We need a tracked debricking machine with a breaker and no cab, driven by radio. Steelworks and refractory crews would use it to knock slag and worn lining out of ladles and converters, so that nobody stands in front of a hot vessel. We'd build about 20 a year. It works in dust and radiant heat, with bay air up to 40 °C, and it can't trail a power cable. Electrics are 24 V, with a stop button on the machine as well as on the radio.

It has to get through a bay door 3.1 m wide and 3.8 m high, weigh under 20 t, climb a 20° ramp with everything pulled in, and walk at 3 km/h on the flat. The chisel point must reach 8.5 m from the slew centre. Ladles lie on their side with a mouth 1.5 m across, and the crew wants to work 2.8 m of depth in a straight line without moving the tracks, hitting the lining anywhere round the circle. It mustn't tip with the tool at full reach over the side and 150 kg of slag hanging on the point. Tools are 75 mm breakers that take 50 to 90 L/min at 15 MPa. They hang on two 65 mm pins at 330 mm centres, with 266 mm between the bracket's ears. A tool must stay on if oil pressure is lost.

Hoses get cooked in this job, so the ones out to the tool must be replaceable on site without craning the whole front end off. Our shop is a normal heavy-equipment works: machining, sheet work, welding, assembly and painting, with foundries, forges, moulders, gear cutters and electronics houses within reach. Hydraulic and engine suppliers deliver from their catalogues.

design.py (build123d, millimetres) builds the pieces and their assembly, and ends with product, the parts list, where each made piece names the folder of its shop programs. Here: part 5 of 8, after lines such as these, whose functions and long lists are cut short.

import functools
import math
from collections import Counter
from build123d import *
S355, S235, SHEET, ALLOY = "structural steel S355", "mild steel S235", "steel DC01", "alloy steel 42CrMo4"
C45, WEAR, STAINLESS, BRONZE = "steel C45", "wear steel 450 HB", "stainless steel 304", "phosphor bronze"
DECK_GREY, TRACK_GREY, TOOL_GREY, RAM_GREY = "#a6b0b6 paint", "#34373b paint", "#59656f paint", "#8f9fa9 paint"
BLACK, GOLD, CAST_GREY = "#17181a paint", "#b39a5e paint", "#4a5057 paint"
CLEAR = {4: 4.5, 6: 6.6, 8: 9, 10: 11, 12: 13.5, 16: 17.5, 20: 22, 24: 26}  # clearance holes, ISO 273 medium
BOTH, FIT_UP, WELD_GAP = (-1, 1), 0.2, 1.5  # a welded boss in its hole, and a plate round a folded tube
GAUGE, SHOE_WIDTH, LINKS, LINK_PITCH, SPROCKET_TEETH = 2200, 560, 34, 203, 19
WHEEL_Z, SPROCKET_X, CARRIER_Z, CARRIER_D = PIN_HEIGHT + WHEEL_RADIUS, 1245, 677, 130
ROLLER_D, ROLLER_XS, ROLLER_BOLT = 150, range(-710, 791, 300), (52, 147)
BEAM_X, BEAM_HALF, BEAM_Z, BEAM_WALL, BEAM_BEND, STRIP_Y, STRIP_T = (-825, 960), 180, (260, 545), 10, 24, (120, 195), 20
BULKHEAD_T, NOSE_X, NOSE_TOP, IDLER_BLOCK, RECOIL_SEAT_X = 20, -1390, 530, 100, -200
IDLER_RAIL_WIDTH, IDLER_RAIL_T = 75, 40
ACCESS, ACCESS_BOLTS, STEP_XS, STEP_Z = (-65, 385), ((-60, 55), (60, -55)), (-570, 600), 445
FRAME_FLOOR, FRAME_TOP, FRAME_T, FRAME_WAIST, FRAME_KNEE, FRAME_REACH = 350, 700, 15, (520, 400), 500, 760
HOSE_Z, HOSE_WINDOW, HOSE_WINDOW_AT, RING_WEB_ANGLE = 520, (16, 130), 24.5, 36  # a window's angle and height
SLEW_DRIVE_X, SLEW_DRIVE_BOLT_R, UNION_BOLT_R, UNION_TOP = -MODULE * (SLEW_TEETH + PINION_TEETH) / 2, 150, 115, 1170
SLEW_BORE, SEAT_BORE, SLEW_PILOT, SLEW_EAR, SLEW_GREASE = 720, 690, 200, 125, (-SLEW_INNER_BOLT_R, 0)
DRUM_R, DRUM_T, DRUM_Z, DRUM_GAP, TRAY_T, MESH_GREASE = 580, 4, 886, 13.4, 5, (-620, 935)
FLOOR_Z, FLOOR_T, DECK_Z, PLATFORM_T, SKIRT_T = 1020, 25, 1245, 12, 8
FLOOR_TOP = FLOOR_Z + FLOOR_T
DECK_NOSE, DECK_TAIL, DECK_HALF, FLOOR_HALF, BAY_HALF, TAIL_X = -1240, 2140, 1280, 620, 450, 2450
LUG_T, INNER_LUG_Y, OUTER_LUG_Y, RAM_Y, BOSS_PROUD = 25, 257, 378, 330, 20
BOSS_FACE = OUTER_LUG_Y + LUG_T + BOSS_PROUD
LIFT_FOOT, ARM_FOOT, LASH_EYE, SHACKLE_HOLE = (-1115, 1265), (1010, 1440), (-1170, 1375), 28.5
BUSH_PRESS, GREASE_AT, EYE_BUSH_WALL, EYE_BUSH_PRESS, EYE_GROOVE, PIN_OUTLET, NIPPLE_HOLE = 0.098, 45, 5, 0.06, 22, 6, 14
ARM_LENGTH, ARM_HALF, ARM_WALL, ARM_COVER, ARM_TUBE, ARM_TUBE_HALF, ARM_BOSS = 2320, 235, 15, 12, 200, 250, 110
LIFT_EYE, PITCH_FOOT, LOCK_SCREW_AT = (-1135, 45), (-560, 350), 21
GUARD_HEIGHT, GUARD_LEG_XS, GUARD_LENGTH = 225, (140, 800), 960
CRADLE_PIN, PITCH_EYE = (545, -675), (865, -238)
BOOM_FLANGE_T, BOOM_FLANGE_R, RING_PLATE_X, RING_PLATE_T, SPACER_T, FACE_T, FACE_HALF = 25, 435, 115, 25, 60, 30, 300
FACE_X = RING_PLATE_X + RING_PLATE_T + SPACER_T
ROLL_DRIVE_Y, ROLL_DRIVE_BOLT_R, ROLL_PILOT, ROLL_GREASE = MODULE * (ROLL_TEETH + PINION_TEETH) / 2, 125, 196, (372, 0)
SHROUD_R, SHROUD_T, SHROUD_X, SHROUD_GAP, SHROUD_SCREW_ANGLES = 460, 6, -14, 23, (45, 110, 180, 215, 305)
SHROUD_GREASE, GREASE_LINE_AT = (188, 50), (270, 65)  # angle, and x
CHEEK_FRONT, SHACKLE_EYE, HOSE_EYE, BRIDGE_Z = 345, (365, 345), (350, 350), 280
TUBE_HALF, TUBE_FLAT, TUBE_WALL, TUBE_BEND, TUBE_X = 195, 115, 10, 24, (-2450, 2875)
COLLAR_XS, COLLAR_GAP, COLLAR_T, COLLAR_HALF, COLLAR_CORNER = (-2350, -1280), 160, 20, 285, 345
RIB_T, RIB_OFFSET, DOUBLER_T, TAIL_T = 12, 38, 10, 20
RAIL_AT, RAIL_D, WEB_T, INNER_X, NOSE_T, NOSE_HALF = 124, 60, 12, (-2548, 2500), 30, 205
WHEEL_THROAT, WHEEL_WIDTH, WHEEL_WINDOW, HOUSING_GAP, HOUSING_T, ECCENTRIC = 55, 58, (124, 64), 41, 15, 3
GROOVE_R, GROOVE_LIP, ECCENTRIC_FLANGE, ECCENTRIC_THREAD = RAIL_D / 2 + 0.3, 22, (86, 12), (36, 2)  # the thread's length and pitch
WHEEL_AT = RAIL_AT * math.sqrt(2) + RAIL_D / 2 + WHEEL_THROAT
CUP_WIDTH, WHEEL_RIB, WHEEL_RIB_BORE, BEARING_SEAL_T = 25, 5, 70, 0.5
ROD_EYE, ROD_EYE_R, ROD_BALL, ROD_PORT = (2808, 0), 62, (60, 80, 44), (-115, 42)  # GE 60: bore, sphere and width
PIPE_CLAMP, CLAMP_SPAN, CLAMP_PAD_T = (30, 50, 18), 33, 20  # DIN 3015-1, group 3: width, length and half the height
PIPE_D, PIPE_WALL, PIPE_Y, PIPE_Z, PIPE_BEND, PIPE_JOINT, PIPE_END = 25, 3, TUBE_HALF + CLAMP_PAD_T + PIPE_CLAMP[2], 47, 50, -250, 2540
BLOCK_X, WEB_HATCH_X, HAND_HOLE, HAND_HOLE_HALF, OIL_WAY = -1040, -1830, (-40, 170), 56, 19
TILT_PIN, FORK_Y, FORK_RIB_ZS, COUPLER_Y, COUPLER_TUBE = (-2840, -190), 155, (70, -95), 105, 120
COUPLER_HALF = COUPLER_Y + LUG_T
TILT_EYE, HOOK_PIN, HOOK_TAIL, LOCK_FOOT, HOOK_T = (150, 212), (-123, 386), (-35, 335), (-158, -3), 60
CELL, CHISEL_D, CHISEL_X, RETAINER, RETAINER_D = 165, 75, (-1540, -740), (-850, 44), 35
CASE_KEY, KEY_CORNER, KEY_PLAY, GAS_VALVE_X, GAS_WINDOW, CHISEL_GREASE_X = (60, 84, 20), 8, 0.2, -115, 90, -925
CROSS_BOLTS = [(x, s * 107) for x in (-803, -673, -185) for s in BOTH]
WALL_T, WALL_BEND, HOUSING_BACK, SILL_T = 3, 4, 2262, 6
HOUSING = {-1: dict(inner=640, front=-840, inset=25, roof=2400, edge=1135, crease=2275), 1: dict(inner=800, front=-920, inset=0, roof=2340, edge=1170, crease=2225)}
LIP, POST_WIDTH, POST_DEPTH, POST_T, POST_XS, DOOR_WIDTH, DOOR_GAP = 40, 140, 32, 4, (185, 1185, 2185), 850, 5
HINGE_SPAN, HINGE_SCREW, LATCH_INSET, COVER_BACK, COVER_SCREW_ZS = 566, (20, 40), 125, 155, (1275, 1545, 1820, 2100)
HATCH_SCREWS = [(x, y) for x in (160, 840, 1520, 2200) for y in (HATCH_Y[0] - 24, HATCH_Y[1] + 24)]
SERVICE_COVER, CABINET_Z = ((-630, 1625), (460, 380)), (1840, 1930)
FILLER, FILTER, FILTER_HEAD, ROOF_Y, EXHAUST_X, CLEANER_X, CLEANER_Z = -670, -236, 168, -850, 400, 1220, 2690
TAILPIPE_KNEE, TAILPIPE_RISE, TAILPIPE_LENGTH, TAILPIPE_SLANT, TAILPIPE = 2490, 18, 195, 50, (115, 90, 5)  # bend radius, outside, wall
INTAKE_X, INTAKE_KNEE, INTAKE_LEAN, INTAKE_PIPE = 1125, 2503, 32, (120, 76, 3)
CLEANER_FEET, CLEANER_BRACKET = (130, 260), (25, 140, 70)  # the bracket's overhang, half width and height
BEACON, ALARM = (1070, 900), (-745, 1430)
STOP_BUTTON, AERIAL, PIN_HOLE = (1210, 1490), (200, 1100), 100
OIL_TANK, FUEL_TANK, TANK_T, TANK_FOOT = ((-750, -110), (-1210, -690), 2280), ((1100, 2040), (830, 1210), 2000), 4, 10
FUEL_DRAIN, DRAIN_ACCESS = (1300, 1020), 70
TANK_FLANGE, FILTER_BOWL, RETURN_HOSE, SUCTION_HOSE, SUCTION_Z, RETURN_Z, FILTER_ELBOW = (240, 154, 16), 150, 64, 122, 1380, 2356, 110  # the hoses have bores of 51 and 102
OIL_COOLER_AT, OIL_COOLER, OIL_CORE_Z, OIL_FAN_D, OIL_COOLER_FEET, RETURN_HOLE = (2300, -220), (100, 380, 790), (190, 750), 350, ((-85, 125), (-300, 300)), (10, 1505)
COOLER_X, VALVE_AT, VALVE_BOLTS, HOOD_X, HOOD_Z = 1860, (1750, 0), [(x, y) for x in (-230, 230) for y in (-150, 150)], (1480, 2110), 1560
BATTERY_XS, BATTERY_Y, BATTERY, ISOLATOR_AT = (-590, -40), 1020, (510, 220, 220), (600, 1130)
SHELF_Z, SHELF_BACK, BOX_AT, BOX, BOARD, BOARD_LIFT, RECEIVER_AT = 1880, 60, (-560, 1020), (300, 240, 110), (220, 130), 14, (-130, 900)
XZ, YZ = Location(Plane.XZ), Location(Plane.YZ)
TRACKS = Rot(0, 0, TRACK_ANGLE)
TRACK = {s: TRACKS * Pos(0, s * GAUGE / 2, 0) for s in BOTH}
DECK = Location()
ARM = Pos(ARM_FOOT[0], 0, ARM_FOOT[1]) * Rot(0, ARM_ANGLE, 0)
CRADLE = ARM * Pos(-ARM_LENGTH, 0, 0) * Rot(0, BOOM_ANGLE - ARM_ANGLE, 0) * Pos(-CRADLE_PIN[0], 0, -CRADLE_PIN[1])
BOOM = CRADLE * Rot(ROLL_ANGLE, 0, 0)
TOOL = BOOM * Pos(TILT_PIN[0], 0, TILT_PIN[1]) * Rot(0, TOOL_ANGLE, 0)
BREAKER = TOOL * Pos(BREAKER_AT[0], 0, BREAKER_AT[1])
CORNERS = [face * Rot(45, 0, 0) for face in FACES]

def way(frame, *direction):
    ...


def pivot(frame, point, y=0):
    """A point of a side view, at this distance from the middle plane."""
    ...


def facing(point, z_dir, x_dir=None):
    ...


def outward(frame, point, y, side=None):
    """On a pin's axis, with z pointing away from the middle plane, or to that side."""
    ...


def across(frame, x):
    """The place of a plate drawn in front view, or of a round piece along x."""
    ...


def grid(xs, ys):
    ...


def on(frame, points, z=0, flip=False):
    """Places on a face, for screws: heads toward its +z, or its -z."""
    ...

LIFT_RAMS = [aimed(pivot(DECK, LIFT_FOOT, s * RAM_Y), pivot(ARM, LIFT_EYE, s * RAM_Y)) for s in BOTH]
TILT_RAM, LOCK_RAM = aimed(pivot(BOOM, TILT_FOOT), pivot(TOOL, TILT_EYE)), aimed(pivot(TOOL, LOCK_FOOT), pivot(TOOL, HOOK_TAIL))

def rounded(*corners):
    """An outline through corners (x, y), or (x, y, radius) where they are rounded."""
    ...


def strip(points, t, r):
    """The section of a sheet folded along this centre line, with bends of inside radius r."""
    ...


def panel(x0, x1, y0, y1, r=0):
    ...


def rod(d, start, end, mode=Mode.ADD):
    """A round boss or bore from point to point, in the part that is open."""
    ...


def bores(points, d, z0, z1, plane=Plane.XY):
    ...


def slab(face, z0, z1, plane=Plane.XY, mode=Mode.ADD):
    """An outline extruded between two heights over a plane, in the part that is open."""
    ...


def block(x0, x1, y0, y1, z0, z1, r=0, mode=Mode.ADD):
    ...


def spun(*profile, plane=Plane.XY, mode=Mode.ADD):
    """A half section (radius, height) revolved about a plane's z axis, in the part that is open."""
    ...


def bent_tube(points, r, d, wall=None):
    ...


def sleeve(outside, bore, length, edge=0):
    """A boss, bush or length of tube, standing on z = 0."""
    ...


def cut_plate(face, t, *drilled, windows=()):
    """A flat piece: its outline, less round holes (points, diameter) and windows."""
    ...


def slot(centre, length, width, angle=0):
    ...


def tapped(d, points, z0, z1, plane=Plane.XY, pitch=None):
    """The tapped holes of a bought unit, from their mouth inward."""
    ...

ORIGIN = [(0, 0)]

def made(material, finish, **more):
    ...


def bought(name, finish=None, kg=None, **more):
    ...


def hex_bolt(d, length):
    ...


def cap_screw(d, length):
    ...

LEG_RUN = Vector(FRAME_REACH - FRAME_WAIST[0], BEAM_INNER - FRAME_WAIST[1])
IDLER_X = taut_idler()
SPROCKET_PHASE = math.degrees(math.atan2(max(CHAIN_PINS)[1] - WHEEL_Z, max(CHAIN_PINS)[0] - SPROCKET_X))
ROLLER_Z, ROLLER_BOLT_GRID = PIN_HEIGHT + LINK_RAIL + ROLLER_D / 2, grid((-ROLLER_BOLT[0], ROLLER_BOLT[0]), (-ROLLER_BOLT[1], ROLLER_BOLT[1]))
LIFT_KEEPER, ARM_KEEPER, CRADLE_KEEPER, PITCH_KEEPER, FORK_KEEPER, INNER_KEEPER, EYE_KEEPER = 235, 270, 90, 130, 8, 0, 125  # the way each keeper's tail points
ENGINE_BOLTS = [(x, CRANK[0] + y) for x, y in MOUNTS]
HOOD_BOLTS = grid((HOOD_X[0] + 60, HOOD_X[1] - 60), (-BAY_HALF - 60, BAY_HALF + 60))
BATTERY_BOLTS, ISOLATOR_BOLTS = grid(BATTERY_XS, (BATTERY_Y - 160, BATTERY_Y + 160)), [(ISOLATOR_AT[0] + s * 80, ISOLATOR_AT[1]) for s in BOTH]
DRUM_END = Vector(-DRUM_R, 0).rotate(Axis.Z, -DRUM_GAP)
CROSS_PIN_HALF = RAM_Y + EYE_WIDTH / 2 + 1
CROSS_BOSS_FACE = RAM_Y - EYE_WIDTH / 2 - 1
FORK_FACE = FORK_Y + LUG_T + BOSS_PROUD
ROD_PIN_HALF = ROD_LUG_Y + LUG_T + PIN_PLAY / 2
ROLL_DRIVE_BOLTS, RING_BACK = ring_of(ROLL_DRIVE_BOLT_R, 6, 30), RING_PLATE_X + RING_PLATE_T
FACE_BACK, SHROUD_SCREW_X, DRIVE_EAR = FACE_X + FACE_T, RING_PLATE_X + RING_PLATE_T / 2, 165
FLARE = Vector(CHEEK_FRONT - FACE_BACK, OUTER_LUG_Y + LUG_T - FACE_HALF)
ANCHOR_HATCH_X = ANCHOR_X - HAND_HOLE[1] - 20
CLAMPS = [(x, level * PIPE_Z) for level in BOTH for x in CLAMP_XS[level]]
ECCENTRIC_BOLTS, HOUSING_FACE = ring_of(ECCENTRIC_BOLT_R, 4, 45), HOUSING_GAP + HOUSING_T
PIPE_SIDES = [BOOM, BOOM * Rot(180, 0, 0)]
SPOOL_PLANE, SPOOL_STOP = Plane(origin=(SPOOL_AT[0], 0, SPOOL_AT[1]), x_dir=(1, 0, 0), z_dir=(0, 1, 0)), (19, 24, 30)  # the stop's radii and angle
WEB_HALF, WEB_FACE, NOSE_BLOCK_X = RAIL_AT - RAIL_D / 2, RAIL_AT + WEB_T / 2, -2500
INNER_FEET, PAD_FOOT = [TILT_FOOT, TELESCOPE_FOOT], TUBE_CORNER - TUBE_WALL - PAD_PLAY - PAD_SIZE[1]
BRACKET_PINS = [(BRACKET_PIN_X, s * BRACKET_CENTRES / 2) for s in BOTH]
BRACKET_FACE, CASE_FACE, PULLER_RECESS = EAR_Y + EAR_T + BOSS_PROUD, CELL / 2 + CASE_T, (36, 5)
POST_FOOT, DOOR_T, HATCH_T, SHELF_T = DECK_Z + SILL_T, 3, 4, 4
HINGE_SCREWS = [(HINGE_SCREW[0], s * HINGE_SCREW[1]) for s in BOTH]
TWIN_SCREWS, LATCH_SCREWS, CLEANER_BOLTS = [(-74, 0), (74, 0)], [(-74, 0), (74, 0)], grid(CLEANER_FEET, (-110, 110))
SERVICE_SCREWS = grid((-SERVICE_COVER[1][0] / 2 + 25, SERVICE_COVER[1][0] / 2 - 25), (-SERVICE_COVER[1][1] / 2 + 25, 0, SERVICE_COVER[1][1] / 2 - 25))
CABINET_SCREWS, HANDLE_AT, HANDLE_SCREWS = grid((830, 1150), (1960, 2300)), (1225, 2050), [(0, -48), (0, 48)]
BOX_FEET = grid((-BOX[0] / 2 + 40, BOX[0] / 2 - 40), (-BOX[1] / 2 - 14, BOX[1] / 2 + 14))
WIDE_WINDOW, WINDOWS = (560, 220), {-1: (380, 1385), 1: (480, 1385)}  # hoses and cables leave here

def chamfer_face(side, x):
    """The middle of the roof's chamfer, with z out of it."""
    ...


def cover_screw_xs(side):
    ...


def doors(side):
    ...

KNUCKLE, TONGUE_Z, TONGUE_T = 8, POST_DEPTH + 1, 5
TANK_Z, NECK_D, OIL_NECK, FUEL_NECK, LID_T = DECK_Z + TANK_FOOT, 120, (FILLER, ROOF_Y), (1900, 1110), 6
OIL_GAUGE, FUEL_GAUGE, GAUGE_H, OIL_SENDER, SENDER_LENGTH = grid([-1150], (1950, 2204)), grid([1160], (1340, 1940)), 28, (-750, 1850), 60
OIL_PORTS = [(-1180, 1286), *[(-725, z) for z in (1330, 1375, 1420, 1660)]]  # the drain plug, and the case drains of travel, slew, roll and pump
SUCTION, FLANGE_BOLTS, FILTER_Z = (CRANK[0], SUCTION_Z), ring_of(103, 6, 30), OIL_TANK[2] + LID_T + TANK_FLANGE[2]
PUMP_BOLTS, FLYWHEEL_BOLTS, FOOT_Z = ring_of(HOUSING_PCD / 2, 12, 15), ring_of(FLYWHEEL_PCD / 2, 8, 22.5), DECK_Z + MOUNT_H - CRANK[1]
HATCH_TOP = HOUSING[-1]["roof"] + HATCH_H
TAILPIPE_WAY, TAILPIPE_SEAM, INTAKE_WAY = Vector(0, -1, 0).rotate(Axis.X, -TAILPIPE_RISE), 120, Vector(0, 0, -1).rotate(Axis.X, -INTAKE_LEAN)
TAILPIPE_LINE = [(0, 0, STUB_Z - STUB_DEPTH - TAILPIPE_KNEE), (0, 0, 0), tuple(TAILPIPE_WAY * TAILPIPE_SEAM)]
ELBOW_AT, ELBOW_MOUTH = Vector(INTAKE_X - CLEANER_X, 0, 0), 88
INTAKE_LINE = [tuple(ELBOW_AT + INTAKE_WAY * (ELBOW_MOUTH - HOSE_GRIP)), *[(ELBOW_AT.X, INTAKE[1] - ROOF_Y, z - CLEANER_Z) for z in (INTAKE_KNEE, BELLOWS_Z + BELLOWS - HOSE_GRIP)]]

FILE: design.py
@made(STAINLESS, "chrome")
def make_tailpipe():
    """Clamped in the silencer alone, and turned outboard, away from the air cleaner."""
    return bent_tube(TAILPIPE_LINE, *TAILPIPE)


@made(STAINLESS, "chrome")
def make_tailpipe_tip():
    """Cut on the slant against rain; the seam to the bend is ground flush."""
    _, d, wall = TAILPIPE
    length, slant = TAILPIPE_LENGTH - TAILPIPE_SEAM, d * math.tan(math.radians(TAILPIPE_SLANT))
    with BuildPart() as part:
        add(sleeve(d, d - 2 * wall, length + d))
        slab(rounded((-d, length - slant), (d, length + slant), (-d, length + slant)), -d, d, Plane.XZ, Mode.SUBTRACT)
    return part.part


@made(STAINLESS, "chrome")
def make_intake_pipe():
    return bent_tube(INTAKE_LINE, *INTAKE_PIPE)


@bought("air cleaner 300 with pre-cleaner, bands, and outlet elbow 76 with its clamp", "#1c1d22 plastic", material="PP", grams=9000)
def make_air_cleaner():
    base, bore, mouth = HATCH_TOP + CLEANER_BRACKET[2] - CLEANER_Z, INTAKE_PIPE[1], ELBOW_AT + INTAKE_WAY * ELBOW_MOUTH
    ribs = [corner for x in (110, 240, 370) for corner in ((142, x), (152, x + 6), (152, x + 34), (142, x + 40))]
    with BuildPart() as part:
        spun((0, 0), (142, 0, 30), *ribs, (142, 440), (155, 440), (155, 500, 25), (0, 510), plane=Plane.YZ)
        spun((0, 100), (80, 100), (80, 205), (150, 205), (150, 235, 22), (70, 272, 80), (0, 272), plane=Plane((165, 0, 0)))
        add(bent_tube([(20, 0, 0), tuple(ELBOW_AT), tuple(mouth)], 50, bore + 12, 6))
        for seat in (Plane(mouth - INTAKE_WAY * 20, x_dir=(1, 0, 0), z_dir=INTAKE_WAY), Plane((-28, 0, 0), x_dir=(0, 1, 0), z_dir=(1, 0, 0))):  # band clamps and their screws
            spun((bore / 2 + 4, 0), (bore / 2 + 9, 0), (bore / 2 + 9, 14), (bore / 2 + 4, 14), plane=seat)
            slab(panel(-bore / 2 - 20, -bore / 2 - 5, -18, 18), 0, 14, seat)
        for x in CLEANER_FEET:
            block(x - 14, x + 14, -125, 125, base, base + 8)
            block(x - 14, x + 14, -55, 55, base, -135)
        bores(CLEANER_BOLTS, CLEAR[8], base, base + 8)
    return part.part


@bought("ISO4017 M8x20")
def make_roof_bolt():
    return hex_bolt(8, 20)


# ================================================================ electrics

BOARD_HOLES = grid((-BOARD[0] / 2 + 6, 0, BOARD[0] / 2 - 6), (-BOARD[1] / 2 + 6, BOARD[1] / 2 - 6))
RECEIVER_FEET, LID_SCREWS, GLAND_YS, BOX_FLOOR = [(-92, 0), (92, 0)], grid((-BOX[0] / 2 + 10, BOX[0] / 2 - 10), (-BOX[1] / 2 + 10, BOX[1] / 2 - 10)), range(91, -92, -26), 4
PLUG_Y, OUTPUT_PLUG_XS, SUPPLY_PLUG, STOP_PLUG_X, RECEIVER_PLUG_X, SENDER_PLUG_X, GLAND_Z = BOARD[1] / 2 - 8, (-55.5, -10, 48, 58, 75, 85, 95), (100, -42), 68, 42, -70, 60
GOVERNOR_PLUG_X, SUPPLY_PITCH, UPPER_GLANDS = 20, 5.08, grid((-26, 26), [88])
GLANDS = grid(GLAND_YS, [GLAND_Z]) + UPPER_GLANDS
GLAND_CABLES = (16, 12, 8, 8, 10, 8, 8, 8, 6, 6)  # valves, engine, alarm, beacon, supply, stop button, oil sender, receiver, return, governor
AERIAL_SOCKET = (50, 30)
GLAND_PLUGS = [*[(OUTPUT_PLUG_XS[k], PLUG_Y) for k in (1, 4, 6, 5)], SUPPLY_PLUG, *grid((STOP_PLUG_X, SENDER_PLUG_X, RECEIVER_PLUG_X), [-PLUG_Y])]


@bought("battery 12 V 120 Ah, 810 CCA", "#202225 plastic", material="PP", grams=34000)
def make_battery():
    length, width, height = BATTERY
    with BuildPart() as part:
        block(-length / 2, length / 2, -width / 2, width / 2, 0, height, 10)
        for s in BOTH:
            rod(18, (s * (length / 2 - 40), 60, height), (s * (length / 2 - 40), 60, height + 20))
    return part.part


ISOLATOR_STUDS, ISOLATOR_H = [(-38, 15), (38, 15), (0, -25), (-38, -25)], 110  # from the battery, to the starter, to the controls, to the oil cooler's fans


@bought("battery isolator 24 V with a 400 A starter fuse, a 15 A control fuse and a 30 A fuse for the oil cooler", "#b81c1c plastic", material="PA6", grams=900)
def make_battery_isolator():
    with BuildPart() as part:
        block(-95, 95, -18, 18, 0, HATCH_T, 8)
        block(-60, 60, -45, 45, 0, ISOLATOR_H - 20, 8)
        add([Solid.make_cylinder(9, ISOLATOR_H, Plane((*p, 0))) for p in ISOLATOR_STUDS])
        rod(50, (0, 45, 50), (0, 55, 50))
        block(-35, 35, 55, 75, 42, 58, 5)  # handle
        bores([(x - ISOLATOR_AT[0], 0) for x, _ in ISOLATOR_BOLTS], CLEAR[10], 0, HATCH_T)
    return part.part


@made(S235, DECK_GREY)
def make_battery_frame():
    x, y = BATTERY[0] / 2 + 0.3, BATTERY[1] / 2 + 0.3
    return cut_plate(panel(BATTERY_XS[0] - x - 18, BATTERY_XS[1] + x + 18, -y - 18, y + 18, 10), 12, windows=[panel(at - x, at + x, -y, y, 8) for at in BATTERY_XS])


@made(SHEET, BLACK)
def make_battery_strap():
    y, top, t = BATTERY[1] / 2 + 27, BATTERY[2] + 2, HATCH_T
    with BuildPart() as part:
        with BuildSketch(Plane.YZ):
            add(strip([(-y - 45, t / 2), (-y, t / 2), (-y, top), (y, top), (y, t / 2), (y + 45, t / 2)], t, WALL_BEND))
        extrude(amount=30, both=True)
        bores([(0, y - BATTERY_Y) for _, y in BATTERY_BOLTS[:2]], CLEAR[10], 0, t)
    return part.part


@bought("die-cast enclosure 300 x 240 x 110, IP66, with ten glands", "#c9ccce paint", material="aluminium", grams=2900, threads=tapped(6, LID_SCREWS, BOX[2], BOX[2] - 16) + tapped(4, BOARD_HOLES, BOARD_LIFT, 3))
def make_control_box():
    x, y, height = BOX[0] / 2, BOX[1] / 2, BOX[2]
    with BuildPart() as part:
        block(-x, x, -y, y, 0, height, 10)
        block(4 - x, x - 4, 4 - y, y - 4, BOX_FLOOR, height, 6, Mode.SUBTRACT)
        add([Solid.make_cylinder(9, height, Plane((*p, 0))) for p in LID_SCREWS] + [Solid.make_cylinder(4.5, BOARD_LIFT, Plane((*p, 0))) for p in BOARD_HOLES])
        add([Solid.make_box(30, 30, 5, Plane((px - 15, py - 15, 0))) for px, py in BOX_FEET])
        add([Solid.make_cylinder(12, 24, Plane((x - 2, *gland), z_dir=(1, 0, 0))) for gland in GLANDS])
        for gland, d in zip(GLANDS, GLAND_CABLES):
            bores([gland], d, x - 5, x + 25, Plane.YZ)
        bores(BOX_FEET, CLEAR[6], 0, 5)
        bores(LID_SCREWS, 6, height, height - 16)
        bores(BOARD_HOLES, 4, BOARD_LIFT, 3)
    return part.part


@bought("enclosure lid 300 x 240 with gasket", "#c9ccce paint", material="aluminium", grams=700)
def make_control_lid():
    return cut_plate(panel(-BOX[0] / 2, BOX[0] / 2, -BOX[1] / 2, BOX[1] / 2, 10), 4, (LID_SCREWS, CLEAR[6]))


@made("FR4", "green plastic")
def make_valve_board():
    return cut_plate(panel(-BOARD[0] / 2, BOARD[0] / 2, -BOARD[1] / 2, BOARD[1] / 2), 1.6, (BOARD_HOLES, 4.3))


@bought("ISO4762 M4x8")
def make_board_screw():
    return cap_screw(4, 8)


@bought("ISO4762 M6x16")
def make_lid_screw():
    return cap_screw(6, 16)


@bought("ISO4762 M6x16")
def make_shelf_screw():
    return cap_screw(6, 16)


@bought("radio receiver 24 V 5 W, 433 MHz, with CAN output, stop relay and aerial socket", "#e0a010 plastic", material="PA6", grams=1100)
def make_radio_receiver():
    with BuildPart() as part:
        block(-105, 105, -30, 30, 0, 5, 8)
        block(-80, 80, -60, 60, 0, 70, 12)
        rod(14, (*AERIAL_SOCKET, 70), (*AERIAL_SOCKET, 85))
        bores(RECEIVER_FEET, CLEAR[6], 0, 5)
    return part.part


def lamp(*profile):
    """A round fitting on a base with two screws."""
    with BuildPart() as part:
        slab(slot((0, 0), 170, 36), 0, 5)
        spun((0, 0), *profile)
        bores(TWIN_SCREWS, CLEAR[6], 0, 5)
    return part.part


@bought("warning beacon 24 V 10 W", "#d22a4a plastic", material="PC", grams=500)
def make_beacon():
    return lamp((42, 0), (42, 40), (62, 55), (58, 195, 30), (0, 195))


@bought("roof aerial 433 MHz, quarter wave, on a sealed foot with 50 ohm cable", "black plastic", material="PA6", grams=150)
def make_radio_aerial():
    return lamp((22, 0), (22, 14), (8, 34), (4, 60), (3, 195, 2), (0, 195))


@bought("travel alarm with lamp 24 V 6 W", "#e6e0dc plastic", material="PC", grams=400)
def make_travel_alarm():
    return lamp((42, 0), (42, 25), (66, 35), (66, 110, 55), (0, 110))


@bought("emergency stop button, two break contacts, 24 V 10 A", "#b81c1c plastic", material="PA6", grams=120)
def make_stop_button():
    return lamp((32, 0), (32, 20), (14, 20), (14, 36), (28, 36), (28, 56, 12), (0, 56))


# ================================================================ places

def at_wheel(side, x, z, y=0):
    """On a track wheel's axis, y outboard of the chain's middle, with z pointing outboard."""
    return outward(TRACK[side], (x, z), side * y, side)


def flat_pair(frame, x, t):
    """Places of a front-view plate drawn for one side, and of the same plate turned to the other."""
    return [across(frame, x + t) * Rot(0, 180, 0), across(frame, x)]


def level_pair(frame, x, y, z, t):
    """Places of a plan-view plate that reaches out from y, on both sides, about height z."""
    return [frame * Pos(x, -y, z + t / 2) * Rot(180, 0, 0), frame * Pos(x, y, z - t / 2)]


def leg_web(end, side):
    """A leg's web: its outer face runs from the waist's corner to the beam."""
    run = Vector(end * LEG_RUN.X, side * LEG_RUN.Y).normalized()
    inward = Vector(-end * LEG_RUN.Y, side * LEG_RUN.X).normalized()
    start, normal = Vector(end * FRAME_WAIST[0], side * FRAME_WAIST[1]), run.cross(Vector(0, 0, 1))
    return TRACKS * facing(start + inward * FRAME_T * (normal.dot(inward) < 0), tuple(normal), tuple(run))


def ring_web(end, side):
    """One face lies on a radius of the frame's ring."""
    run = Vector(end, 0).rotate(Axis.Z, end * side * RING_WEB_ANGLE)
    normal = run.cross(Vector(0, 0, 1))
    return TRACKS * facing(normal * -FRAME_T * (end * side > 0), tuple(normal), tuple(run))


def on_shroud(angle, x):
    return across(CRADLE, x) * Rot(0, 0, angle) * Pos(SHROUD_R, 0) * Rot(0, 90, 0)


def cheek_flare(side):
    run = Vector(FLARE.X, side * FLARE.Y).normalized()
    normal = run.cross(Vector(0, 0, 1))
    return CRADLE * facing(Vector(FACE_BACK, side * FACE_HALF) - normal * 12 * (side < 0), tuple(normal), tuple(run))


def keeper_seat(frame, point, y, angle):
    """On the end of a pin, with x along its keeper's tail and z outward."""
    return frame * facing((point[0], y, point[1]), (0, math.copysign(1, y), 0), tuple(Vector(1, 0, 0).rotate(Axis.Y, -angle)))


SPROCKETS = [at_wheel(s, SPROCKET_X, WHEEL_Z) * Rot(0, 0, -s * SPROCKET_PHASE) for s in BOTH]
MOTORS, IDLERS, CARRIERS = ([at_wheel(s, x, z) for s in BOTH] for x, z in ((SPROCKET_X, WHEEL_Z), (IDLER_X, WHEEL_Z), (0, CARRIER_Z)))
ROLLERS = [TRACK[s] * Pos(x, 0, ROLLER_Z) for s in BOTH for x in ROLLER_XS]
IDLER_RAILS = [place for s, level in grid(BOTH, BOTH) for place in level_pair(TRACK[s], 0, BEAM_HALF - BEAM_WALL - IDLER_RAIL_WIDTH / 2, WHEEL_Z + level * (IDLER_BLOCK + IDLER_RAIL_T) / 2, IDLER_RAIL_T)]
ACCESS_SEATS = [keeper_seat(TRACK[s], ACCESS, s * BEAM_HALF, 0) * Pos(0, 0, 5 * (s > 0)) * Rot(180 * (s > 0), 0, 0) for s in BOTH]
SLEW_DRIVE_SEAT, ROLL_DRIVE_SEAT = Pos(SLEW_DRIVE_X, 0, FLOOR_TOP), across(CRADLE, RING_BACK) * Pos(ROLL_DRIVE_Y, 0)
ARM_ENDS, CROSS_PINS = [(0, 0), (-ARM_LENGTH, 0)], [LIFT_EYE, PITCH_FOOT]
BUSH_SEATS, TUBE_SEAT = [keeper_seat(ARM, p, s * ARM_TUBE_HALF, angle) for p, angle in zip(ARM_ENDS, (0, 180)) for s in BOTH], keeper_seat(TOOL, (0, 0), COUPLER_HALF, 270)
NIPPLE_SEATS = [*[seat * Pos(ARM_TUBE / 2, 0, -GREASE_AT) for seat in BUSH_SEATS], TUBE_SEAT * Pos(COUPLER_TUBE / 2, 0, -COUPLER_HALF)]
RING_NIPPLE_SEATS = [Pos(*SLEW_GREASE, FLOOR_TOP), outward(DECK, MESH_GREASE, -DRUM_END.Y - SHROUD_T / 2), on_shroud(*SHROUD_GREASE), *on(across(BOOM, 0), [ROLL_GREASE], 0, True)]  # raceway and teeth of each ring
CROSS_SEATS = [keeper_seat(ARM, p, s * CROSS_BOSS_FACE, 90) for p in CROSS_PINS for s in BOTH]

PIVOT_SEATS = [keeper_seat(DECK, ARM_FOOT, BOSS_FACE, ARM_KEEPER), keeper_seat(CRADLE, CRADLE_PIN, -BOSS_FACE, CRADLE_KEEPER)]
LUG_SEATS = [keeper_seat(frame, point, s * BOSS_FACE, angle) for frame, point, angle in ((DECK, LIFT_FOOT, LIFT_KEEPER), (CRADLE, PITCH_EYE, PITCH_KEEPER)) for s in BOTH]
TILT_SEAT = keeper_seat(BOOM, TILT_PIN, -FORK_FACE, FORK_KEEPER)
EYE_SEATS = [*[keeper_seat(BOOM, p, -WEB_FACE, INNER_KEEPER) for p in INNER_FEET], keeper_seat(TOOL, TILT_EYE, -COUPLER_HALF, EYE_KEEPER)]
GOLD_SEATS, CREAM_SEATS = [PIVOT_SEATS[0], *LUG_SEATS[:2], TILT_SEAT, *EYE_SEATS], [PIVOT_SEATS[1], *LUG_SEATS[2:]]
CAP_SEATS = [*[keeper_seat(ARM, p, s * CROSS_PIN_HALF, 0) for p in CROSS_PINS for s in BOTH], *[keeper_seat(BREAKER, p, BRACKET_FACE, 0) for p in BRACKET_PINS],
             *[keeper_seat(BOOM, ROD_EYE, s * ROD_PIN_HALF, 0) for s in BOTH]]
SHACKLES = [pivot(DECK, LASH_EYE) * XZ * Rot(0, 0, 178), *[across(CRADLE, FACE_X + FACE_T / 2) * Pos(s * SHACKLE_EYE[0], SHACKLE_EYE[1]) * Rot(0, 180 * (s < 0), 0) * Rot(180 * (s > 0), 0, 0) for s in BOTH]]
GUARD_LEGS = [across(barrel, x - 6) for barrel, _ in LIFT_RAMS for x in GUARD_LEG_XS]
SHAFTS = [corner * Pos(x, 0, WHEEL_AT) * Rot(0, 0, 180 * k) * XZ for x in COLLAR_XS for k, corner in enumerate(CORNERS)]  # each flange faces a side of the boom
WHEELS = [shaft * Pos(ECCENTRIC, 0, 0) for shaft in SHAFTS]
BEARINGS = [wheel * Rot(flip, 0, 0) * Pos(0, 0, WHEEL_RIB / 2) for wheel in WHEELS for flip in (0, 180)]
CLAMP_SEATS = [side * Pos(x, -TUBE_HALF - CLAMP_PAD_T, z) * XZ for side in PIPE_SIDES for x, z in CLAMPS]
PIPE_AXES = [side * Pos(PIPE_JOINT, -PIPE_Y, level * PIPE_Z) * YZ for side in PIPE_SIDES for level in BOTH]
BLOCK_SEATS = [*[side * Pos(BLOCK_X, 0, -TUBE_HALF) * Rot(180, 0, 0) for side in PIPE_SIDES], BOOM * Pos(NOSE_BLOCK_X, 0, WEB_FACE)]
HAND_SEATS = [*[side * Pos(ANCHOR_HATCH_X, 0, TUBE_HALF) for side in PIPE_SIDES], *[outward(BOOM, (WEB_HATCH_X, 0), s * WEB_FACE) for s in BOTH]]
GREASE_SEATS = [*[seat * Rot(0, 90, 0) for seat in NIPPLE_SEATS], BREAKER * Pos(CHISEL_GREASE_X, 0, CELL / 2),  # bushes and chisel
                *[shaft * Pos(0, 0, HOUSING_FACE + ECCENTRIC_FLANGE[1]) for shaft in SHAFTS], *RING_NIPPLE_SEATS]
SPOOL_SEAT = BLOCK_SEATS[2] * Location(SPOOL_PLANE)
PAD_SEATS = [across(corner, INNER_X[1] + TAIL_T) for corner in CORNERS]
CUPS = [outward(BREAKER, p, s * CASE_FACE) for s in BOTH for p in CROSS_BOLTS]
DOORS = [*doors(-1), *doors(1)]
HINGES = [d * Pos(-DOOR_GAP / 2, s * HINGE_SPAN / 2) for d in DOORS for s in BOTH]
LATCHES = [d * Pos(DOOR_WIDTH - LATCH_INSET, 0) for d in DOORS]
SERVICE_SEAT = Pos(SERVICE_COVER[0][0], HOUSING[1]["inner"], SERVICE_COVER[0][1]) * XZ
CABINET_SEAT = across(DECK, HOUSING[1]["front"] - WALL_T)
HANDLE_SEAT = CABINET_SEAT * Pos(*HANDLE_AT) * Rot(0, 180, 0)
LAMP_SEATS = [Pos(*BEACON, HOUSING[1]["roof"]), facing((ALARM[0], -HOUSING[-1]["inner"], ALARM[1]), (0, 1, 0), (0, 0, 1)), facing((HOUSING_BACK - WALL_T, *STOP_BUTTON), (1, 0, 0), (0, 0, 1)),
              Pos(*AERIAL, HOUSING[1]["roof"])]
BOX_SEAT, RECEIVER_SEAT = Pos(*BOX_AT, SHELF_Z + SHELF_T), Pos(*RECEIVER_AT, SHELF_Z + SHELF_T)
WINDOW_SEATS = [outward(DECK, WINDOWS[s], s * HOUSING[s]["inner"], -s) for s in BOTH]
COVER_SEATS = [outward(DECK, p, s * DECK_HALF) for s in BOTH for p in grid(cover_screw_xs(s), COVER_SCREW_ZS)]
CHAMFER_SEATS = [chamfer_face(s, x) for s in BOTH for x in cover_screw_xs(s)]
POST_SEATS, DOOR_SEATS = ([place for hinge in HINGES for place in on(hinge, [(s * x, y) for x, y in HINGE_SCREWS])] for s in BOTH)
DOOR_SCREW_SEATS = [*[seat * Pos(0, 0, 4) for seat in DOOR_SEATS + POST_SEATS], *[on(latch, ORIGIN, -TONGUE_Z - TONGUE_T - 1.6, True)[0] for latch in LATCHES]]  # hinges and tongues
HATCH_SEATS, TWIN_SEATS = on(DECK, HATCH_SCREWS, HOUSING[-1]["roof"]), [place for seat in LAMP_SEATS for place in on(seat, TWIN_SCREWS)]
PANEL_SEATS, GRIP_SEATS = on(SERVICE_SEAT, SERVICE_SCREWS) + on(CABINET_SEAT, CABINET_SCREWS, WALL_T, True), on(HANDLE_SEAT, HANDLE_SCREWS)
SHELF_SEATS, ISOLATOR_SEAT = on(BOX_SEAT, BOX_FEET) + on(RECEIVER_SEAT, RECEIVER_FEET), Pos(*ISOLATOR_AT, DECK_Z)
NUT_SEATS = [(COVER_SEATS + POST_SEATS, POST_T), (DOOR_SEATS, DOOR_T), (SHELF_SEATS, SHELF_T), (CHAMFER_SEATS + HATCH_SEATS + TWIN_SEATS + PANEL_SEATS + GRIP_SEATS, WALL_T)]  # and the sheet between
TAILPIPE_SEAT, CLEANER_SEAT, VALVE_SEAT = Pos(EXHAUST_X, ROOF_Y, TAILPIPE_KNEE), Pos(CLEANER_X, ROOF_Y, CLEANER_Z), Pos(*VALVE_AT, FLOOR_TOP)
BRACKET_SEAT, REBOUND_SEATS, OIL_COOLER_SEAT = Pos(CLEANER_X, ROOF_Y, HATCH_TOP), on(DECK, ENGINE_BOLTS, DECK_Z - PLATFORM_T, True), Pos(*OIL_COOLER_AT, DECK_Z)
ACCESS_BOLT_SEATS = [*[place for s, seat in zip(BOTH, ACCESS_SEATS) for place in on(seat, ACCESS_BOLTS, 5 * (s < 0), s > 0)], *on(DECK, HOOD_BOLTS + BATTERY_BOLTS + ISOLATOR_BOLTS, DECK_Z + HATCH_T)]
OIL_WALL, FUEL_WALL = across(DECK, OIL_TANK[0][1]), across(DECK, FUEL_TANK[0][0])
GAUGE_SEATS, DRAIN_SEATS = on(OIL_WALL, OIL_GAUGE) + on(FUEL_WALL, FUEL_GAUGE[::-1], 0, True), on(OIL_WALL, OIL_PORTS[:1]) + on(DECK, [FUEL_DRAIN], TANK_Z, True)
TANK_SEATS = [Pos(FILTER, ROOF_Y, FILTER_Z), OIL_WALL * Pos(*SUCTION, TANK_FLANGE[2]) * Rot(0, 0, -90)]  # of the return filter and the suction strainer


# ================================================================ words for the order of assembly

COPIES, GROUPS, JOINS = {}, {}, []


def name_copies(assembly):
    counts = Counter()
    for copy in assembly.children:
        counts[copy.label] += 1
        COPIES[f"{copy.label}-{counts[copy.label]}"] = copy


def named(*words):
    """Copies by name: "Pin" is all of them, "Pin-2" one, "Pin-2..4" a run, and "@head" those of a group."""
    names = []
    for word in words:
        kind, _, run = word.partition("-")
        first, _, last = run.partition("..")
        names += GROUPS[word[1:]] if word[0] == "@" else [f"{kind}-{k}" for k in range(int(first), int(last or first) + 1)] if run else [name for name in COPIES if COPIES[name].label == kind]
    return names


@functools.cache
def box_of(name):
    return COPIES[name].bounding_box(optimal=False)


def touching(words, others, gap=0.7):
    near = lambda a, b: all(p < q + gap for box, other in ((a, b), (b, a)) for p, q in zip(box.min, other.max))
    return [[a, b] for a in named(*words) for b in named(*others) if a != b and near(box_of(a), box_of(b)) and COPIES[a].distance_to(COPIES[b]) < gap]


def join(how, word, *others):
    JOINS.extend([a, b, how] for a, b in touching([word], others) if [b, a, how] not in JOINS)


def listing(vector):
    return [round(v, 6) + 0.0 for v in vector]


def own(*direction):
    """A way in the piece's own frame."""
    return lambda name: way(COPIES[name].location, *direction)


def fixed(frame, *direction):
    return lambda name: way(frame, *direction)


def outboard(frame):
    return lambda name: way(frame, 0, math.copysign(1, (box_of(name).center() - frame.position).dot(way(frame, 0, 1, 0))), 0)


def corner_out(name):
    """Away from the nearest corner of the boom."""
    return max((way(corner, 0, 0, 1) for corner in CORNERS), key=(box_of(name).center() - BOOM.position).dot)


HEAD, FOOT, ABOVE, BELOW = own(0, 0, 1), own(0, 0, -1), fixed(DECK, 0, 0, 1), fixed(DECK, 0, 0, -1)
FRONT, REAR, NEAR, FAR, UPPER, LOWER = (lambda frame, d=d: fixed(frame, *d) for d in ((-1, 0, 0), (1, 0, 0), (0, -1, 0), (0, 1, 0), (0, 0, 1), (0, 0, -1)))


def put(word, source=ABOVE, travel=None, **more):
    """One step for each way that these copies come from; a list of words is one unit."""
    names = [word] if word[0] == "@" else named(*([word] if isinstance(word, str) else word))
    batches = {}
    for name in names:
        batches.setdefault(tuple(listing(source(named(name if isinstance(word, str) else names[0])[0]))), []).append(name)
    length = lambda batch, direction: 20 + round(max(sum(abs(d) * size for d, size in zip(direction, box_of(name).size)) for name in named(*batch)))
    return [{"put": batch, "from": list(direction), "travel": travel or length(batch, direction), **more} for direction, batch in batches.items()]


def led(words, *moves):
    """Led in along several straight moves, given from the place outward."""
    return [{"put": named(*words), "path": [listing(move) for move in moves]}]


def screws(*words, travel=None):
    return [step for word in words for step in put(word, HEAD, travel)]


def singly(word, source=HEAD, travel=None):
    return [step for name in named(word) for step in put(name, source, travel)]


def group(name, first, *steps):
    """Built aside, on the first copy or unit."""
    steps = [{"put": [first] if first[0] == "@" else named(*([first] if isinstance(first, str) else first))}, *[step for run in steps for step in run]]
    GROUPS[name] = [copy for step in steps for copy in named(*step.get("put", []))]
    return [{"group": name, "steps": steps}]


def weldment(name, first, *rows):
    """Tacked up row by row: the copies, the way they come from, and what they are welded to."""
    steps = group(name, first, *[put(word, source) for word, source, *_ in rows])
    for word, _, *others in rows:
        join("weld", named(word)[0] if word[0] == "@" else word, *[other for other in named(*others) if other in GROUPS[name]])
    return steps


def units(source, *kinds, travel=None):
    """Bought units, each of one copy of every kind."""
    return [step for parts in zip(*[named(kind) for kind in kinds]) for step in put(list(parts), source, travel)]


def run_of(kind, size, k):
    """The k-th set of so many copies, from 1."""
    return f"{kind}-{size * (k - 1) + 1}..{size * k}"


# ================================================================ order of assembly

def undercarriage():
    out, front, rear = outboard(TRACKS), FRONT(TRACKS), REAR(TRACKS)
    return [
        *weldment("track frame", "Frame floor-1",
                  ("Frame ring", ABOVE, "Frame floor"), ("Frame web", ABOVE, "Frame floor"), ("Ring web", ABOVE, "Frame floor", "Frame ring", "Frame web"), ("Leg web", ABOVE, "Frame floor", "Frame web"),
                  ("Track beam", out, "Frame floor", "Leg web"), ("Recoil seat", BELOW, "Track beam"), ("Recoil rib", rear, "Recoil seat", "Track beam"),
                  ("Beam web", BELOW, "Track beam"), ("Beam diaphragm", BELOW, "Track beam", "Beam web"), ("Beam floor", BELOW, "Track beam", "Beam web", "Beam diaphragm"),
                  ("Rail backing", front, "Track beam", "Recoil seat"), ("Roller strip", BELOW, "Track beam"),
                  ("Beam bulkhead", front, "Track beam", "Roller strip", "Rail backing"), ("Beam end", rear, "Track beam", "Roller strip", "Beam web", "Beam floor"),
                  ("Right idler cheek", front, "Beam bulkhead"), ("Left idler cheek", front, "Beam bulkhead"),
                  ("Idler rail", front, "Right idler cheek", "Left idler cheek", "Beam bulkhead"), ("Drive bracket", rear, "Beam end"), ("Bracket gusset", rear, "Beam end", "Drive bracket"),
                  ("Carrier post", ABOVE, "Track beam"), ("Chain guard", BELOW, "Roller strip"), ("Track step", out, "Track beam"),
                  ("Frame top", ABOVE, "Frame ring", "Ring web", "Frame web", "Leg web", "Track beam"),
                  ("Pedestal", ABOVE, "Frame top"), ("Pedestal flange", ABOVE, "Pedestal"), ("Gear tray", own(1, 0, 0), "Pedestal flange")),
        {"put": ["@track frame"]},
        *units(front, "Track adjuster", "Recoil coil", travel=1400), *units(front, "Idler wheel", "Idler yoke"),
        *units(BELOW, "Lower roller", "Lower roller shaft"), *screws("Roller bolt"),
        *units(out, "Upper roller", "Upper roller shaft"), *screws("Carrier bolt"),
        *put("Sprocket", rear), *units(out, "Travel motor", "Travel hub", travel=600), *screws("Drive bolt", travel=250), *screws("Sprocket bolt", travel=250),
        *[{"put": named(f"Track chain-{k}", run_of("Track shoe", LINKS, k)), "in_place": "wound"} for k in (1, 2)],  # led round the wheels and closed by a master pin
        *put("Access cover", out), *screws("Access bolt-1..4"),
        *units(ABOVE, "Centre union body", "Centre union spindle"), *screws("Union bolt"),
        *units(ABOVE, "Slew gear ring", "Slew inner ring"), *singly("Pedestal bolt", travel=80)]


def upper_deck():
    out, front, rear = outboard(DECK), FRONT(DECK), REAR(DECK)
    return [
        *weldment("deck", "Deck floor-1",
                  ("Ring seat", BELOW, "Deck floor"), ("Slew drum", BELOW, "Deck floor"), ("Slew hood", BELOW, "Deck floor", "Slew drum"), ("Slew hood floor", BELOW, "Slew hood"),
                  ("Ring skirt", BELOW, "Deck floor"), ("Front apron", BELOW, "Deck floor", "Ring skirt"),
                  ("Main girder", ABOVE, "Deck floor"), ("Deck diaphragm", ABOVE, "Deck floor", "Main girder"), ("Lift lug", ABOVE, "Deck floor"),
                  ("Hinge seat", ABOVE, "Deck floor"), ("Lashing lug", ABOVE, "Deck floor"), ("Deck nose", front, "Deck floor", "Main girder", "Lift lug", "Lashing lug"),
                  ("Deck tail", rear, "Deck floor", "Main girder"), ("Outrigger", ABOVE, "Deck floor", "Main girder"),
                  ("Near skirt", ABOVE, "Deck floor", "Outrigger", "Deck tail"), ("Far skirt", ABOVE, "Deck floor", "Outrigger", "Deck tail"),
                  ("Near platform", ABOVE, "Outrigger", "Near skirt", "Deck tail"), ("Far platform", ABOVE, "Outrigger", "Far skirt", "Deck tail"),
                  ("Battery frame", ABOVE, "Far platform"), ("Nose gusset", ABOVE, "Deck floor", "Deck nose"),
                  ("Tow pad", front, "Deck nose"), ("Tow claw", front, "Tow pad"), ("Pivot boss-1..2", out, "Main girder", "Hinge seat"),
                  ("Lug boss", proud_side, "Main girder", "Lift lug"), ("Keeper block-1..3", HEAD, "Hinge seat", "Lift lug"),
                  ("Nose box", ABOVE, "Deck floor"), ("Nose box side", out, "Nose box"), ("Nose rib", front, "Deck nose"), ("Corner guard", front, "Near skirt", "Far skirt")),
        *put("@deck", ABOVE, 600), *screws("Deck ring screw", "Grease nipple-15..16"),
        *units(ABOVE, "Slew drive", "Slew pinion"), *screws("Slew drive screw", travel=600), *put("Lock bar"), *screws("Lock bar bolt"),
        *put("Upper weight", rear), *singly("Weight bolt"), *put("Lower weight", BELOW), *screws("Hanger bolt"), *put("Weight cheek", out), *screws("Weight cheek screw"),
        *put("Shackle bow-1", front), *screws("Shackle pin-1")]


def proud_side(name):
    """A lug's boss comes from the side on which it stands proud."""
    y = box_of(name).center().Y
    return Vector(0, math.copysign(1, y * (abs(y) - RAM_Y)), 0)


def pinned(pin, keeper, k, *nipple):
    """A pin, its keeper, its nipple if it is drilled, and the k-th set of keeper bolts."""
    return screws(pin, keeper, *nipple, run_of("Keeper bolt", 3, k))


def lift_arm():
    out, up = outboard(ARM), UPPER(ARM)
    steps = [step for k in (1, 2) for step in weldment(f"cross member {k}", f"Cross tube-{k}", (run_of("Cross boss", 2, k), out, "Cross tube"))]
    steps += weldment("arm frame", "Arm belly-1",
                      ("Arm side", up, "Arm belly"), ("Arm diaphragm", up, "Arm belly", "Arm side"), ("Arm back", up, "Arm side"),
                      ("Arm tube", NEAR(ARM), "Arm belly"), ("Arm boss", out, "Arm side", "Arm tube"), ("Pitch ear", up, "Arm back"),
                      ("@cross member 1", NEAR(ARM)), ("@cross member 2", NEAR(ARM)), ("Transport lug", LOWER(ARM), "Arm belly"),
                      ("Hose hoop", up, "Arm back"), ("Hose guide", up, "Arm back"), ("Rub tube", up, "Arm back"))
    join("weld", "Cross boss", "Arm side", "Pitch ear")
    join("press", "Eye bush", "Lift barrel", "Lift rod", "Pitch barrel", "Pitch rod")
    join("press", "Pivot bush", "Arm boss")
    join("snap", "Guide bush", "Hose guide")
    steps += group("arm", "@arm frame", screws("Pivot bush", "Grease nipple-1..4", "Guide bush"))
    for k in (1, 2):
        steps += weldment(f"guard {k}", f"Ram guard-{k}", (run_of("Guard leg", 2, k), own(0, -1, 0), "Ram guard"))
        steps += group(f"lift cylinder {k}", [f"Lift barrel-{k}", f"Lift rod-{k}"], put(run_of("Eye bush", 2, k), out), put(f"@guard {k}", UPPER(LIFT_RAMS[0][0]), 200), screws(run_of("Guard bolt", 4, k)))
        steps += put(f"@lift cylinder {k}", ABOVE, 400) + screws(f"Lug pin-{k}") + put(f"Keeper-{k + 1}") + screws(run_of("Keeper bolt", 3, k + 1), travel=31) + screws(f"Pin nipple-{k}")
    steps += put("@arm", ABOVE, 900) + pinned("Pivot pin-1", "Keeper-1", 1) + screws("Cross pin-1") + screws("Lock screw-1..2", travel=400)
    for k in (1, 2):
        steps += group(f"pitch cylinder {k}", [f"Pitch barrel-{k}", f"Pitch rod-{k}"], put(run_of("Eye bush", 2, k + 2), out)) + put(f"@pitch cylinder {k}")
    return steps + screws("Cross pin-2", "Lock screw-3..4", "Pin cap-1..4", "Pin nipple-5..8", "Keeper bolt-31..38")


def cradle():
    out, front, rear, up = outboard(CRADLE), FRONT(CRADLE), REAR(CRADLE), UPPER(CRADLE)
    join("press", "Hose wrap", "Wrap clip")
    return [
        *weldment("cradle frame", "Cradle face-1",
                  ("Ring spacer", front, "Cradle face"), ("Ring gusset", front, "Cradle face"), ("Ear gusset", front, "Cradle face"), ("Ring plate", front, "Ring spacer", "Ring gusset", "Ear gusset"),
                  ("Inner cheek", rear, "Cradle face"), ("Cradle tie", rear, "Cradle face", "Inner cheek"), ("Pivot boss-3..4", out, "Inner cheek"),
                  ("Cheek flare", out, "Cradle face"), ("Outer cheek", out, "Cheek flare", "Pivot boss"), ("Cradle boss", proud_side, "Inner cheek", "Outer cheek"),
                  ("Cradle keeper block", HEAD, "Outer cheek"), ("Wrap clip", out, "Outer cheek"), ("Tray bridge", up, "Cradle face", "Inner cheek"),
                  ("Tray rail", up, "Tray bridge"), ("Tray gusset", out, "Tray rail", "Tray bridge"), ("Tray rung", up, "Tray rail"), ("Union stay", up, "Tray rung")),
        *weldment("shroud", "Ring shroud-1", ("Pinion hood", FAR(CRADLE), "Ring shroud"), ("Shroud lip", front, "Ring shroud", "Pinion hood")),
        *put("@cradle frame", up, 1200), *pinned("Pivot pin-2", "Cradle keeper-1", 8), *pinned("Lug pin-3", "Cradle keeper-2", 9, "Pin nipple-3"), *pinned("Lug pin-4", "Cradle keeper-3", 10, "Pin nipple-4"),
        *units(front, "Roll gear ring", "Roll inner ring"), *screws("Roll ring screw"),
        *led(["Roll drive-1", "Roll pinion-1"], way(CRADLE, 114, 0, 0), way(CRADLE, 0, 500, 0)), *screws("Roll drive screw", travel=480),
        *put("@shroud", front, 300), *screws("Shroud bolt", "Grease nipple-17", "Line stud"), *put("Shackle bow-2..3", out), *screws("Shackle pin-2..3"),
        {"put": ["Hose wrap-1"], "in_place": "threaded"}]


def tool_head():
    out, far, sides = outboard(TOOL), FAR(TOOL), ("Coupler side", "Far coupler side")
    join("press", "Tilt bush", "Coupler tube")
    join("press", "Small eye bush", "Tilt barrel", "Tilt rod")
    join("press", "Clevis pin", "Lock rod")
    join("clamp", "Linch pin", "Latch pin")
    return [
        *weldment("coupler frame", "Coupler side-1",
                  ("Coupler tie", far, *sides), ("Latch boss-1", far, *sides), ("Latch boss-3", far, *sides), ("Safety boss-1", far, *sides), ("Far coupler side", far, "Coupler tie"),
                  ("Latch boss-2", UPPER(TOOL), *sides), ("Latch boss-4", LOWER(TOOL), *sides), ("Safety boss-2", UPPER(TOOL), *sides), ("Coupler tube", far, *sides), ("Eye boss-5..6", out, *sides)),
        *group("lock", ["Lock barrel-1", "Lock rod-1"], put("Coupler hook", REAR(LOCK_RAM[0])), put("Clevis pin", far)),
        *group("tilt cylinder", ["Tilt barrel-1", "Tilt rod-1"], put("Small eye bush", far)),
        *group("tool head", "@coupler frame", screws("Tilt bush", "Grease nipple-5"), put("@lock", REAR(LOCK_RAM[0]), 600), screws("Latch pin", "Latch pin bolt", "Linch pin"),
               put("@tilt cylinder", FRONT(TILT_RAM[0]), 200), pinned("Eye pin-3", "Keeper-7", 7, "Pin nipple-11"))]


def inner_boom():
    out, front, rear, up = outboard(BOOM), FRONT(BOOM), REAR(BOOM), UPPER(BOOM)
    return [
        *weldment("inner frame", "Bottom web-1",
                  ("Boom rail-1", out, "Bottom web"), ("Boom rail-3", out, "Bottom web"), ("Side web", up, "Boom rail"), ("Boom rail-2", up), ("Boom rail-4", up), ("Top web", up, "Boom rail"),
                  ("Eye boss-1..4", out, "Side web"), ("Inner tail", rear, "Boom rail", "Side web"), ("Pad stop", rear, "Inner tail"),
                  ("Nose flange", front, "Boom rail", "Side web", "Top web", "Bottom web"),
                  ("Fork plate", front, "Nose flange"), ("Fork rib", out, "Fork plate"), ("Fork tie", front, "Nose flange", "Fork plate"), ("Fork boss", out, "Fork plate"), ("Keeper block-4", HEAD, "Fork plate")),
        *tool_head(),
        *weldment("rod bracket", "Rod foot-1", ("Rod lug", front, "Rod foot")),
        *group("telescope", ["Telescope barrel-1", "Telescope rod-1", "Rod ball-1"], put("@rod bracket", rear), screws("Rod pin", "Pin cap-7..8", "Keeper bolt-43..46")),
        *group("inner boom", "@inner frame", screws("Tail pad", "Pad screw"), put("@telescope", rear), pinned("Eye pin-2", "Keeper-6", 6, "Pin nipple-10"),
               put("@tool head", front, 1500), pinned("Eye pin-1", "Keeper-5", 5, "Pin nipple-9"), pinned("Tilt pin-1", "Keeper-4", 4), screws("Carrier shoe", "Shoe screw"),
               units(HEAD, "Nose block", "Diverter spool"), screws("Block bolt-9..12", "Hand cover-3..4", "Hand cover bolt-9..16"))]


def boom():
    front, rear = FRONT(BOOM), REAR(BOOM)
    steps = [step for k, side in enumerate(PIPE_SIDES, 1) for step in weldment(
        f"shell {k}", f"Boom shell-{k}", *[(f"{kind}-{k}", FAR(side), "Boom shell") for kind in ("Carrier guide", "Anchor guide", "Hose duct")])]
    steps += weldment("outer frame", "@shell 1",
                      ("@shell 2", FAR(BOOM), "Boom shell"), ("Boom flange", rear, "Boom shell"), ("Collar plate", front, "Boom shell"),
                      ("Flange side housing", corner_out, "Boom shell", "Collar plate"), ("Nut side housing", corner_out, "Boom shell", "Collar plate"),
                      ("Front rib", corner_out, "Boom shell", "Collar plate"), ("Root rib", corner_out, "Boom shell", "Collar plate", "Boom flange"),
                      ("Boom doubler", HEAD, "Boom shell"), ("Clamp pad", HEAD, "Boom shell"), ("Tail frame", rear, "Boom shell"))
    join("snap", "Tail grommet", "Boom tail")
    join("press", "Bearing outer ring", "Boom roller")
    for pipe in ("Upper pipe", "Lower pipe", "Long pipe"):
        join("crimp", pipe, "Pipe coupling", "Stud coupling")  # a cutting ring that the coupling's nut drives into the pipe
    rollers = []
    for k in range(1, len(WHEELS) + 1):
        steps += group(f"roller {k}", f"Boom roller-{k}", units(HEAD, f"Bearing outer ring-{2 * k}", f"Bearing inner ring-{2 * k}"), screws(f"Cone spacer-{k}", travel=WHEEL_WIDTH),
                       units(HEAD, f"Bearing outer ring-{2 * k - 1}", f"Bearing inner ring-{2 * k - 1}"), screws(run_of("Nilos ring", 2, k)), put(f"Bearing spacer-{k}", FOOT))
        rollers += put(f"@roller {k}", corner_out, 200) + screws(f"Eccentric shaft-{k}")
    pipes = [step for kind in ("Lower pipe", "Upper pipe") for k, side in enumerate(PIPE_SIDES, 1) for step in led([f"{kind}-{k}"], way(side, 30, 0, 0), way(side, 0, -500, 0))]
    studs = [step for k, side in enumerate(PIPE_SIDES, 1) for step in led([run_of("Stud coupling", 2, k)], way(side, 30, 0, 0), way(side, 0, 0, -400))]
    carriers = [{"put": [f"Hose carrier-{k}", f"Carrier glide-{k}"], "in_place": "threaded"} for k in (1, 2)]  # each is fed in at the open tail with its hoses, and pinned to its shoe
    clamps = len(CLAMP_SEATS)
    steps += inner_boom() + group(
        "boom", "@outer frame", put("@inner boom", front, 5600), carriers, screws("Anchor screw", "Hand cover-1..2", "Hand cover bolt-1..8"), rollers, screws("Eccentric screw", "Eccentric nut", "Grease nipple-7..14"),
        put("Boom tail", rear), screws("Tail bolt", "Tail grommet", "Bulkhead block", "Block bolt-1..8"), studs, screws(run_of("Clamp half", clamps, 1)), pipes, singly("Pipe coupling-1..4", rear), put("Long pipe", rear),
        put(run_of("Clamp half", clamps, 2), FOOT), screws("Clamp screw"))
    return [*steps, *put("@boom", front, 3300), *screws("Flange screw", "Grease nipple-18"), *put("Pipe coupling-5..8", rear),
            *led(["Tail union spindle", "Tail union housing", "Union elbow"], way(CRADLE, TAIL_T + 5, 0, 0), way(CRADLE, 0, 0, -400)), *screws("Tail screw", "Stay bolt")]


CELL_PARTS = ["Front head", "Cylinder block", "Back head", "Breaker piston", "Tie bolt", "Tool bush", "Thrust bush", "Seal carrier", "Breaker valve"]


def breaker():
    out, front, rear = outboard(BREAKER), FRONT(BREAKER), REAR(BREAKER)
    steps = weldment("bracket", "Bracket plate-1", ("Bracket ear", rear, "Bracket plate"), ("Long bracket rib", out, "Bracket ear"), ("Short bracket rib", out, "Bracket ear"), ("Bracket boss", out, "Bracket ear"))
    for k, side in enumerate(("Case side", "Far case side"), 1):
        steps += weldment(f"case {k}", f"{side}-1",
                          (f"Case top-{k}", UPPER(BREAKER), side), (f"Case bottom-{k}", LOWER(BREAKER), side), (f"Case front-{k}", front, side, "Case top", "Case bottom"),
                          (f"Case flange-{k}", rear, side, "Case top", "Case bottom"), (f"Long case rib-{k}", out, side, "Case flange"),
                          (run_of("Short case rib", 2, k), out, side, "Case flange"), (run_of("Bolt cup", 6, k), out, side), (f"Port guard-{k}", LOWER(BREAKER), "Case bottom"))
    steps += group("breaker", CELL_PARTS, put("Case key", out), screws("Grease nipple-6"), put("@case 1", NEAR(BREAKER), 250), put("@case 2", FAR(BREAKER), 250),
                   screws("Cross bolt", "Cross nut"), put("@bracket", rear, 100), singly("Case bolt"), put("Chisel", front), screws("Retaining pin", "Retainer cover", "Retainer bolt", travel=280))
    return steps + put("@breaker", front, 400) + screws("Bracket pin", "Pin cap-5..6", "Keeper bolt-39..42", "Safety pin")

def power_pack():
    steps = []
    oil_only = [("Oil tank front", FRONT(DECK), "Oil tank shell", "Oil tank side", "Oil tank lid"), ("Tank flange", HEAD, "Oil tank shell", "Oil tank lid")]
    for tank, more in (("Oil", oil_only), ("Fuel", [])):
        shell = f"{tank} tank shell"
        steps += weldment(f"{tank.lower()} tank", f"{shell}-1", (f"{tank} tank side", ABOVE, shell), (f"{tank} tank lid", ABOVE, shell, f"{tank} tank side"), *more,
                          (f"{tank} tank foot", BELOW, shell), (f"{tank} neck", ABOVE, f"{tank} tank lid"), (f"{tank} spigot", HEAD, shell))
    steps += group("oil supply", "@oil tank", screws("Return filter", "Suction strainer", "Flange bolt", "Drain plug-1")) + put("@oil supply", ABOVE, 500)
    steps += group("fuel supply", "@fuel tank", screws("Drain plug-2")) + put("@fuel supply", ABOVE, 500)
    steps += screws("Tank bolt-1..8", travel=1200) + screws("Oil sender", "Oil gauge", "Fuel gauge", "Gauge screw")
    pump_bolts = [step for bolt, (y, _) in zip(named("Pump bolt"), PUMP_BOLTS) for step in led([bolt], Vector(-60, 0, 0), Vector(0, math.copysign(400, y), 0))]
    steps += group("power unit", ["Engine-1", "Engine fan-1", "Fan guard-1", "Silencer-1", "Intake duct-1", "Manifold shield-1"], put("Pump coupling", FRONT(DECK), 100), screws("Flywheel bolt"),
                   put("Main pump", FRONT(DECK), 100), pump_bolts, screws("Hump hose", "Exhaust clamp"))
    return [*steps, *put("Engine mount"), *put("Mount tube"), *put("@power unit", ABOVE, 600), *screws("Mount bolt"),
            *[step for name in named("Rebound rubber", "Mount washer", "Mount nut") for step in led([name], Vector(0, 0, -250), Vector(0, -800, 0))],
            *put("Cooler pack", REAR(DECK), 250), *screws("Tank bolt-11..12", travel=1200),
            *[step for k, s in zip((9, 10), BOTH) for step in led([f"Tank bolt-{k}"], Vector(0, 0, 120), Vector(0, s * 600, 0))],
            *put("Main valve"), *screws("Valve bolt"), *put("Valve hood"), *put("Battery"), *put("Battery strap"), *put("Battery isolator"), *screws("Access bolt-5..14"), *put("Fuel cap"),
            *put("Oil cooler"), *screws("Tank bolt-13..16", travel=1200)]


def nutted(*hosts):
    """Each sheet takes its clinch nuts under the press, and is known as a group from then on."""
    steps = []
    for host in named(*hosts):
        nuts = [nut for nut, _ in touching(["Clinch nut", "Roof nut"], [host])]
        JOINS.extend([nut, host, "press"] for nut in nuts)
        steps += group(host.lower(), host, screws(*nuts, travel=12))
    return steps


def sheet(kind):
    """A sheet with what has been fitted to it aside, if anything has."""
    return f"@{kind.lower()}-1" if f"{kind.lower()}-1" in GROUPS else kind


def housing(name, stop, *rows):
    out, posts = outboard(DECK), [f"{name} {kind} post" for kind in ("front", "hinge", "latch", "rear")]
    steps = weldment(f"{posts[2].lower()}-1", f"{posts[2]}-1", (stop, HEAD, posts[2]))
    return steps + weldment(f"{name.lower()} frame", sheet(f"{name} shell"), (sheet(f"{name} front wall"), FRONT(DECK), f"{name} shell"), (sheet(f"{name} rear wall"), REAR(DECK), f"{name} shell"), *rows,
                            (f"{name} sill", out, f"{name} front wall", f"{name} rear wall"), *[(sheet(post), out, f"{name} sill") for post in posts],
                            (f"{name} header", out, f"{name} shell", *posts))
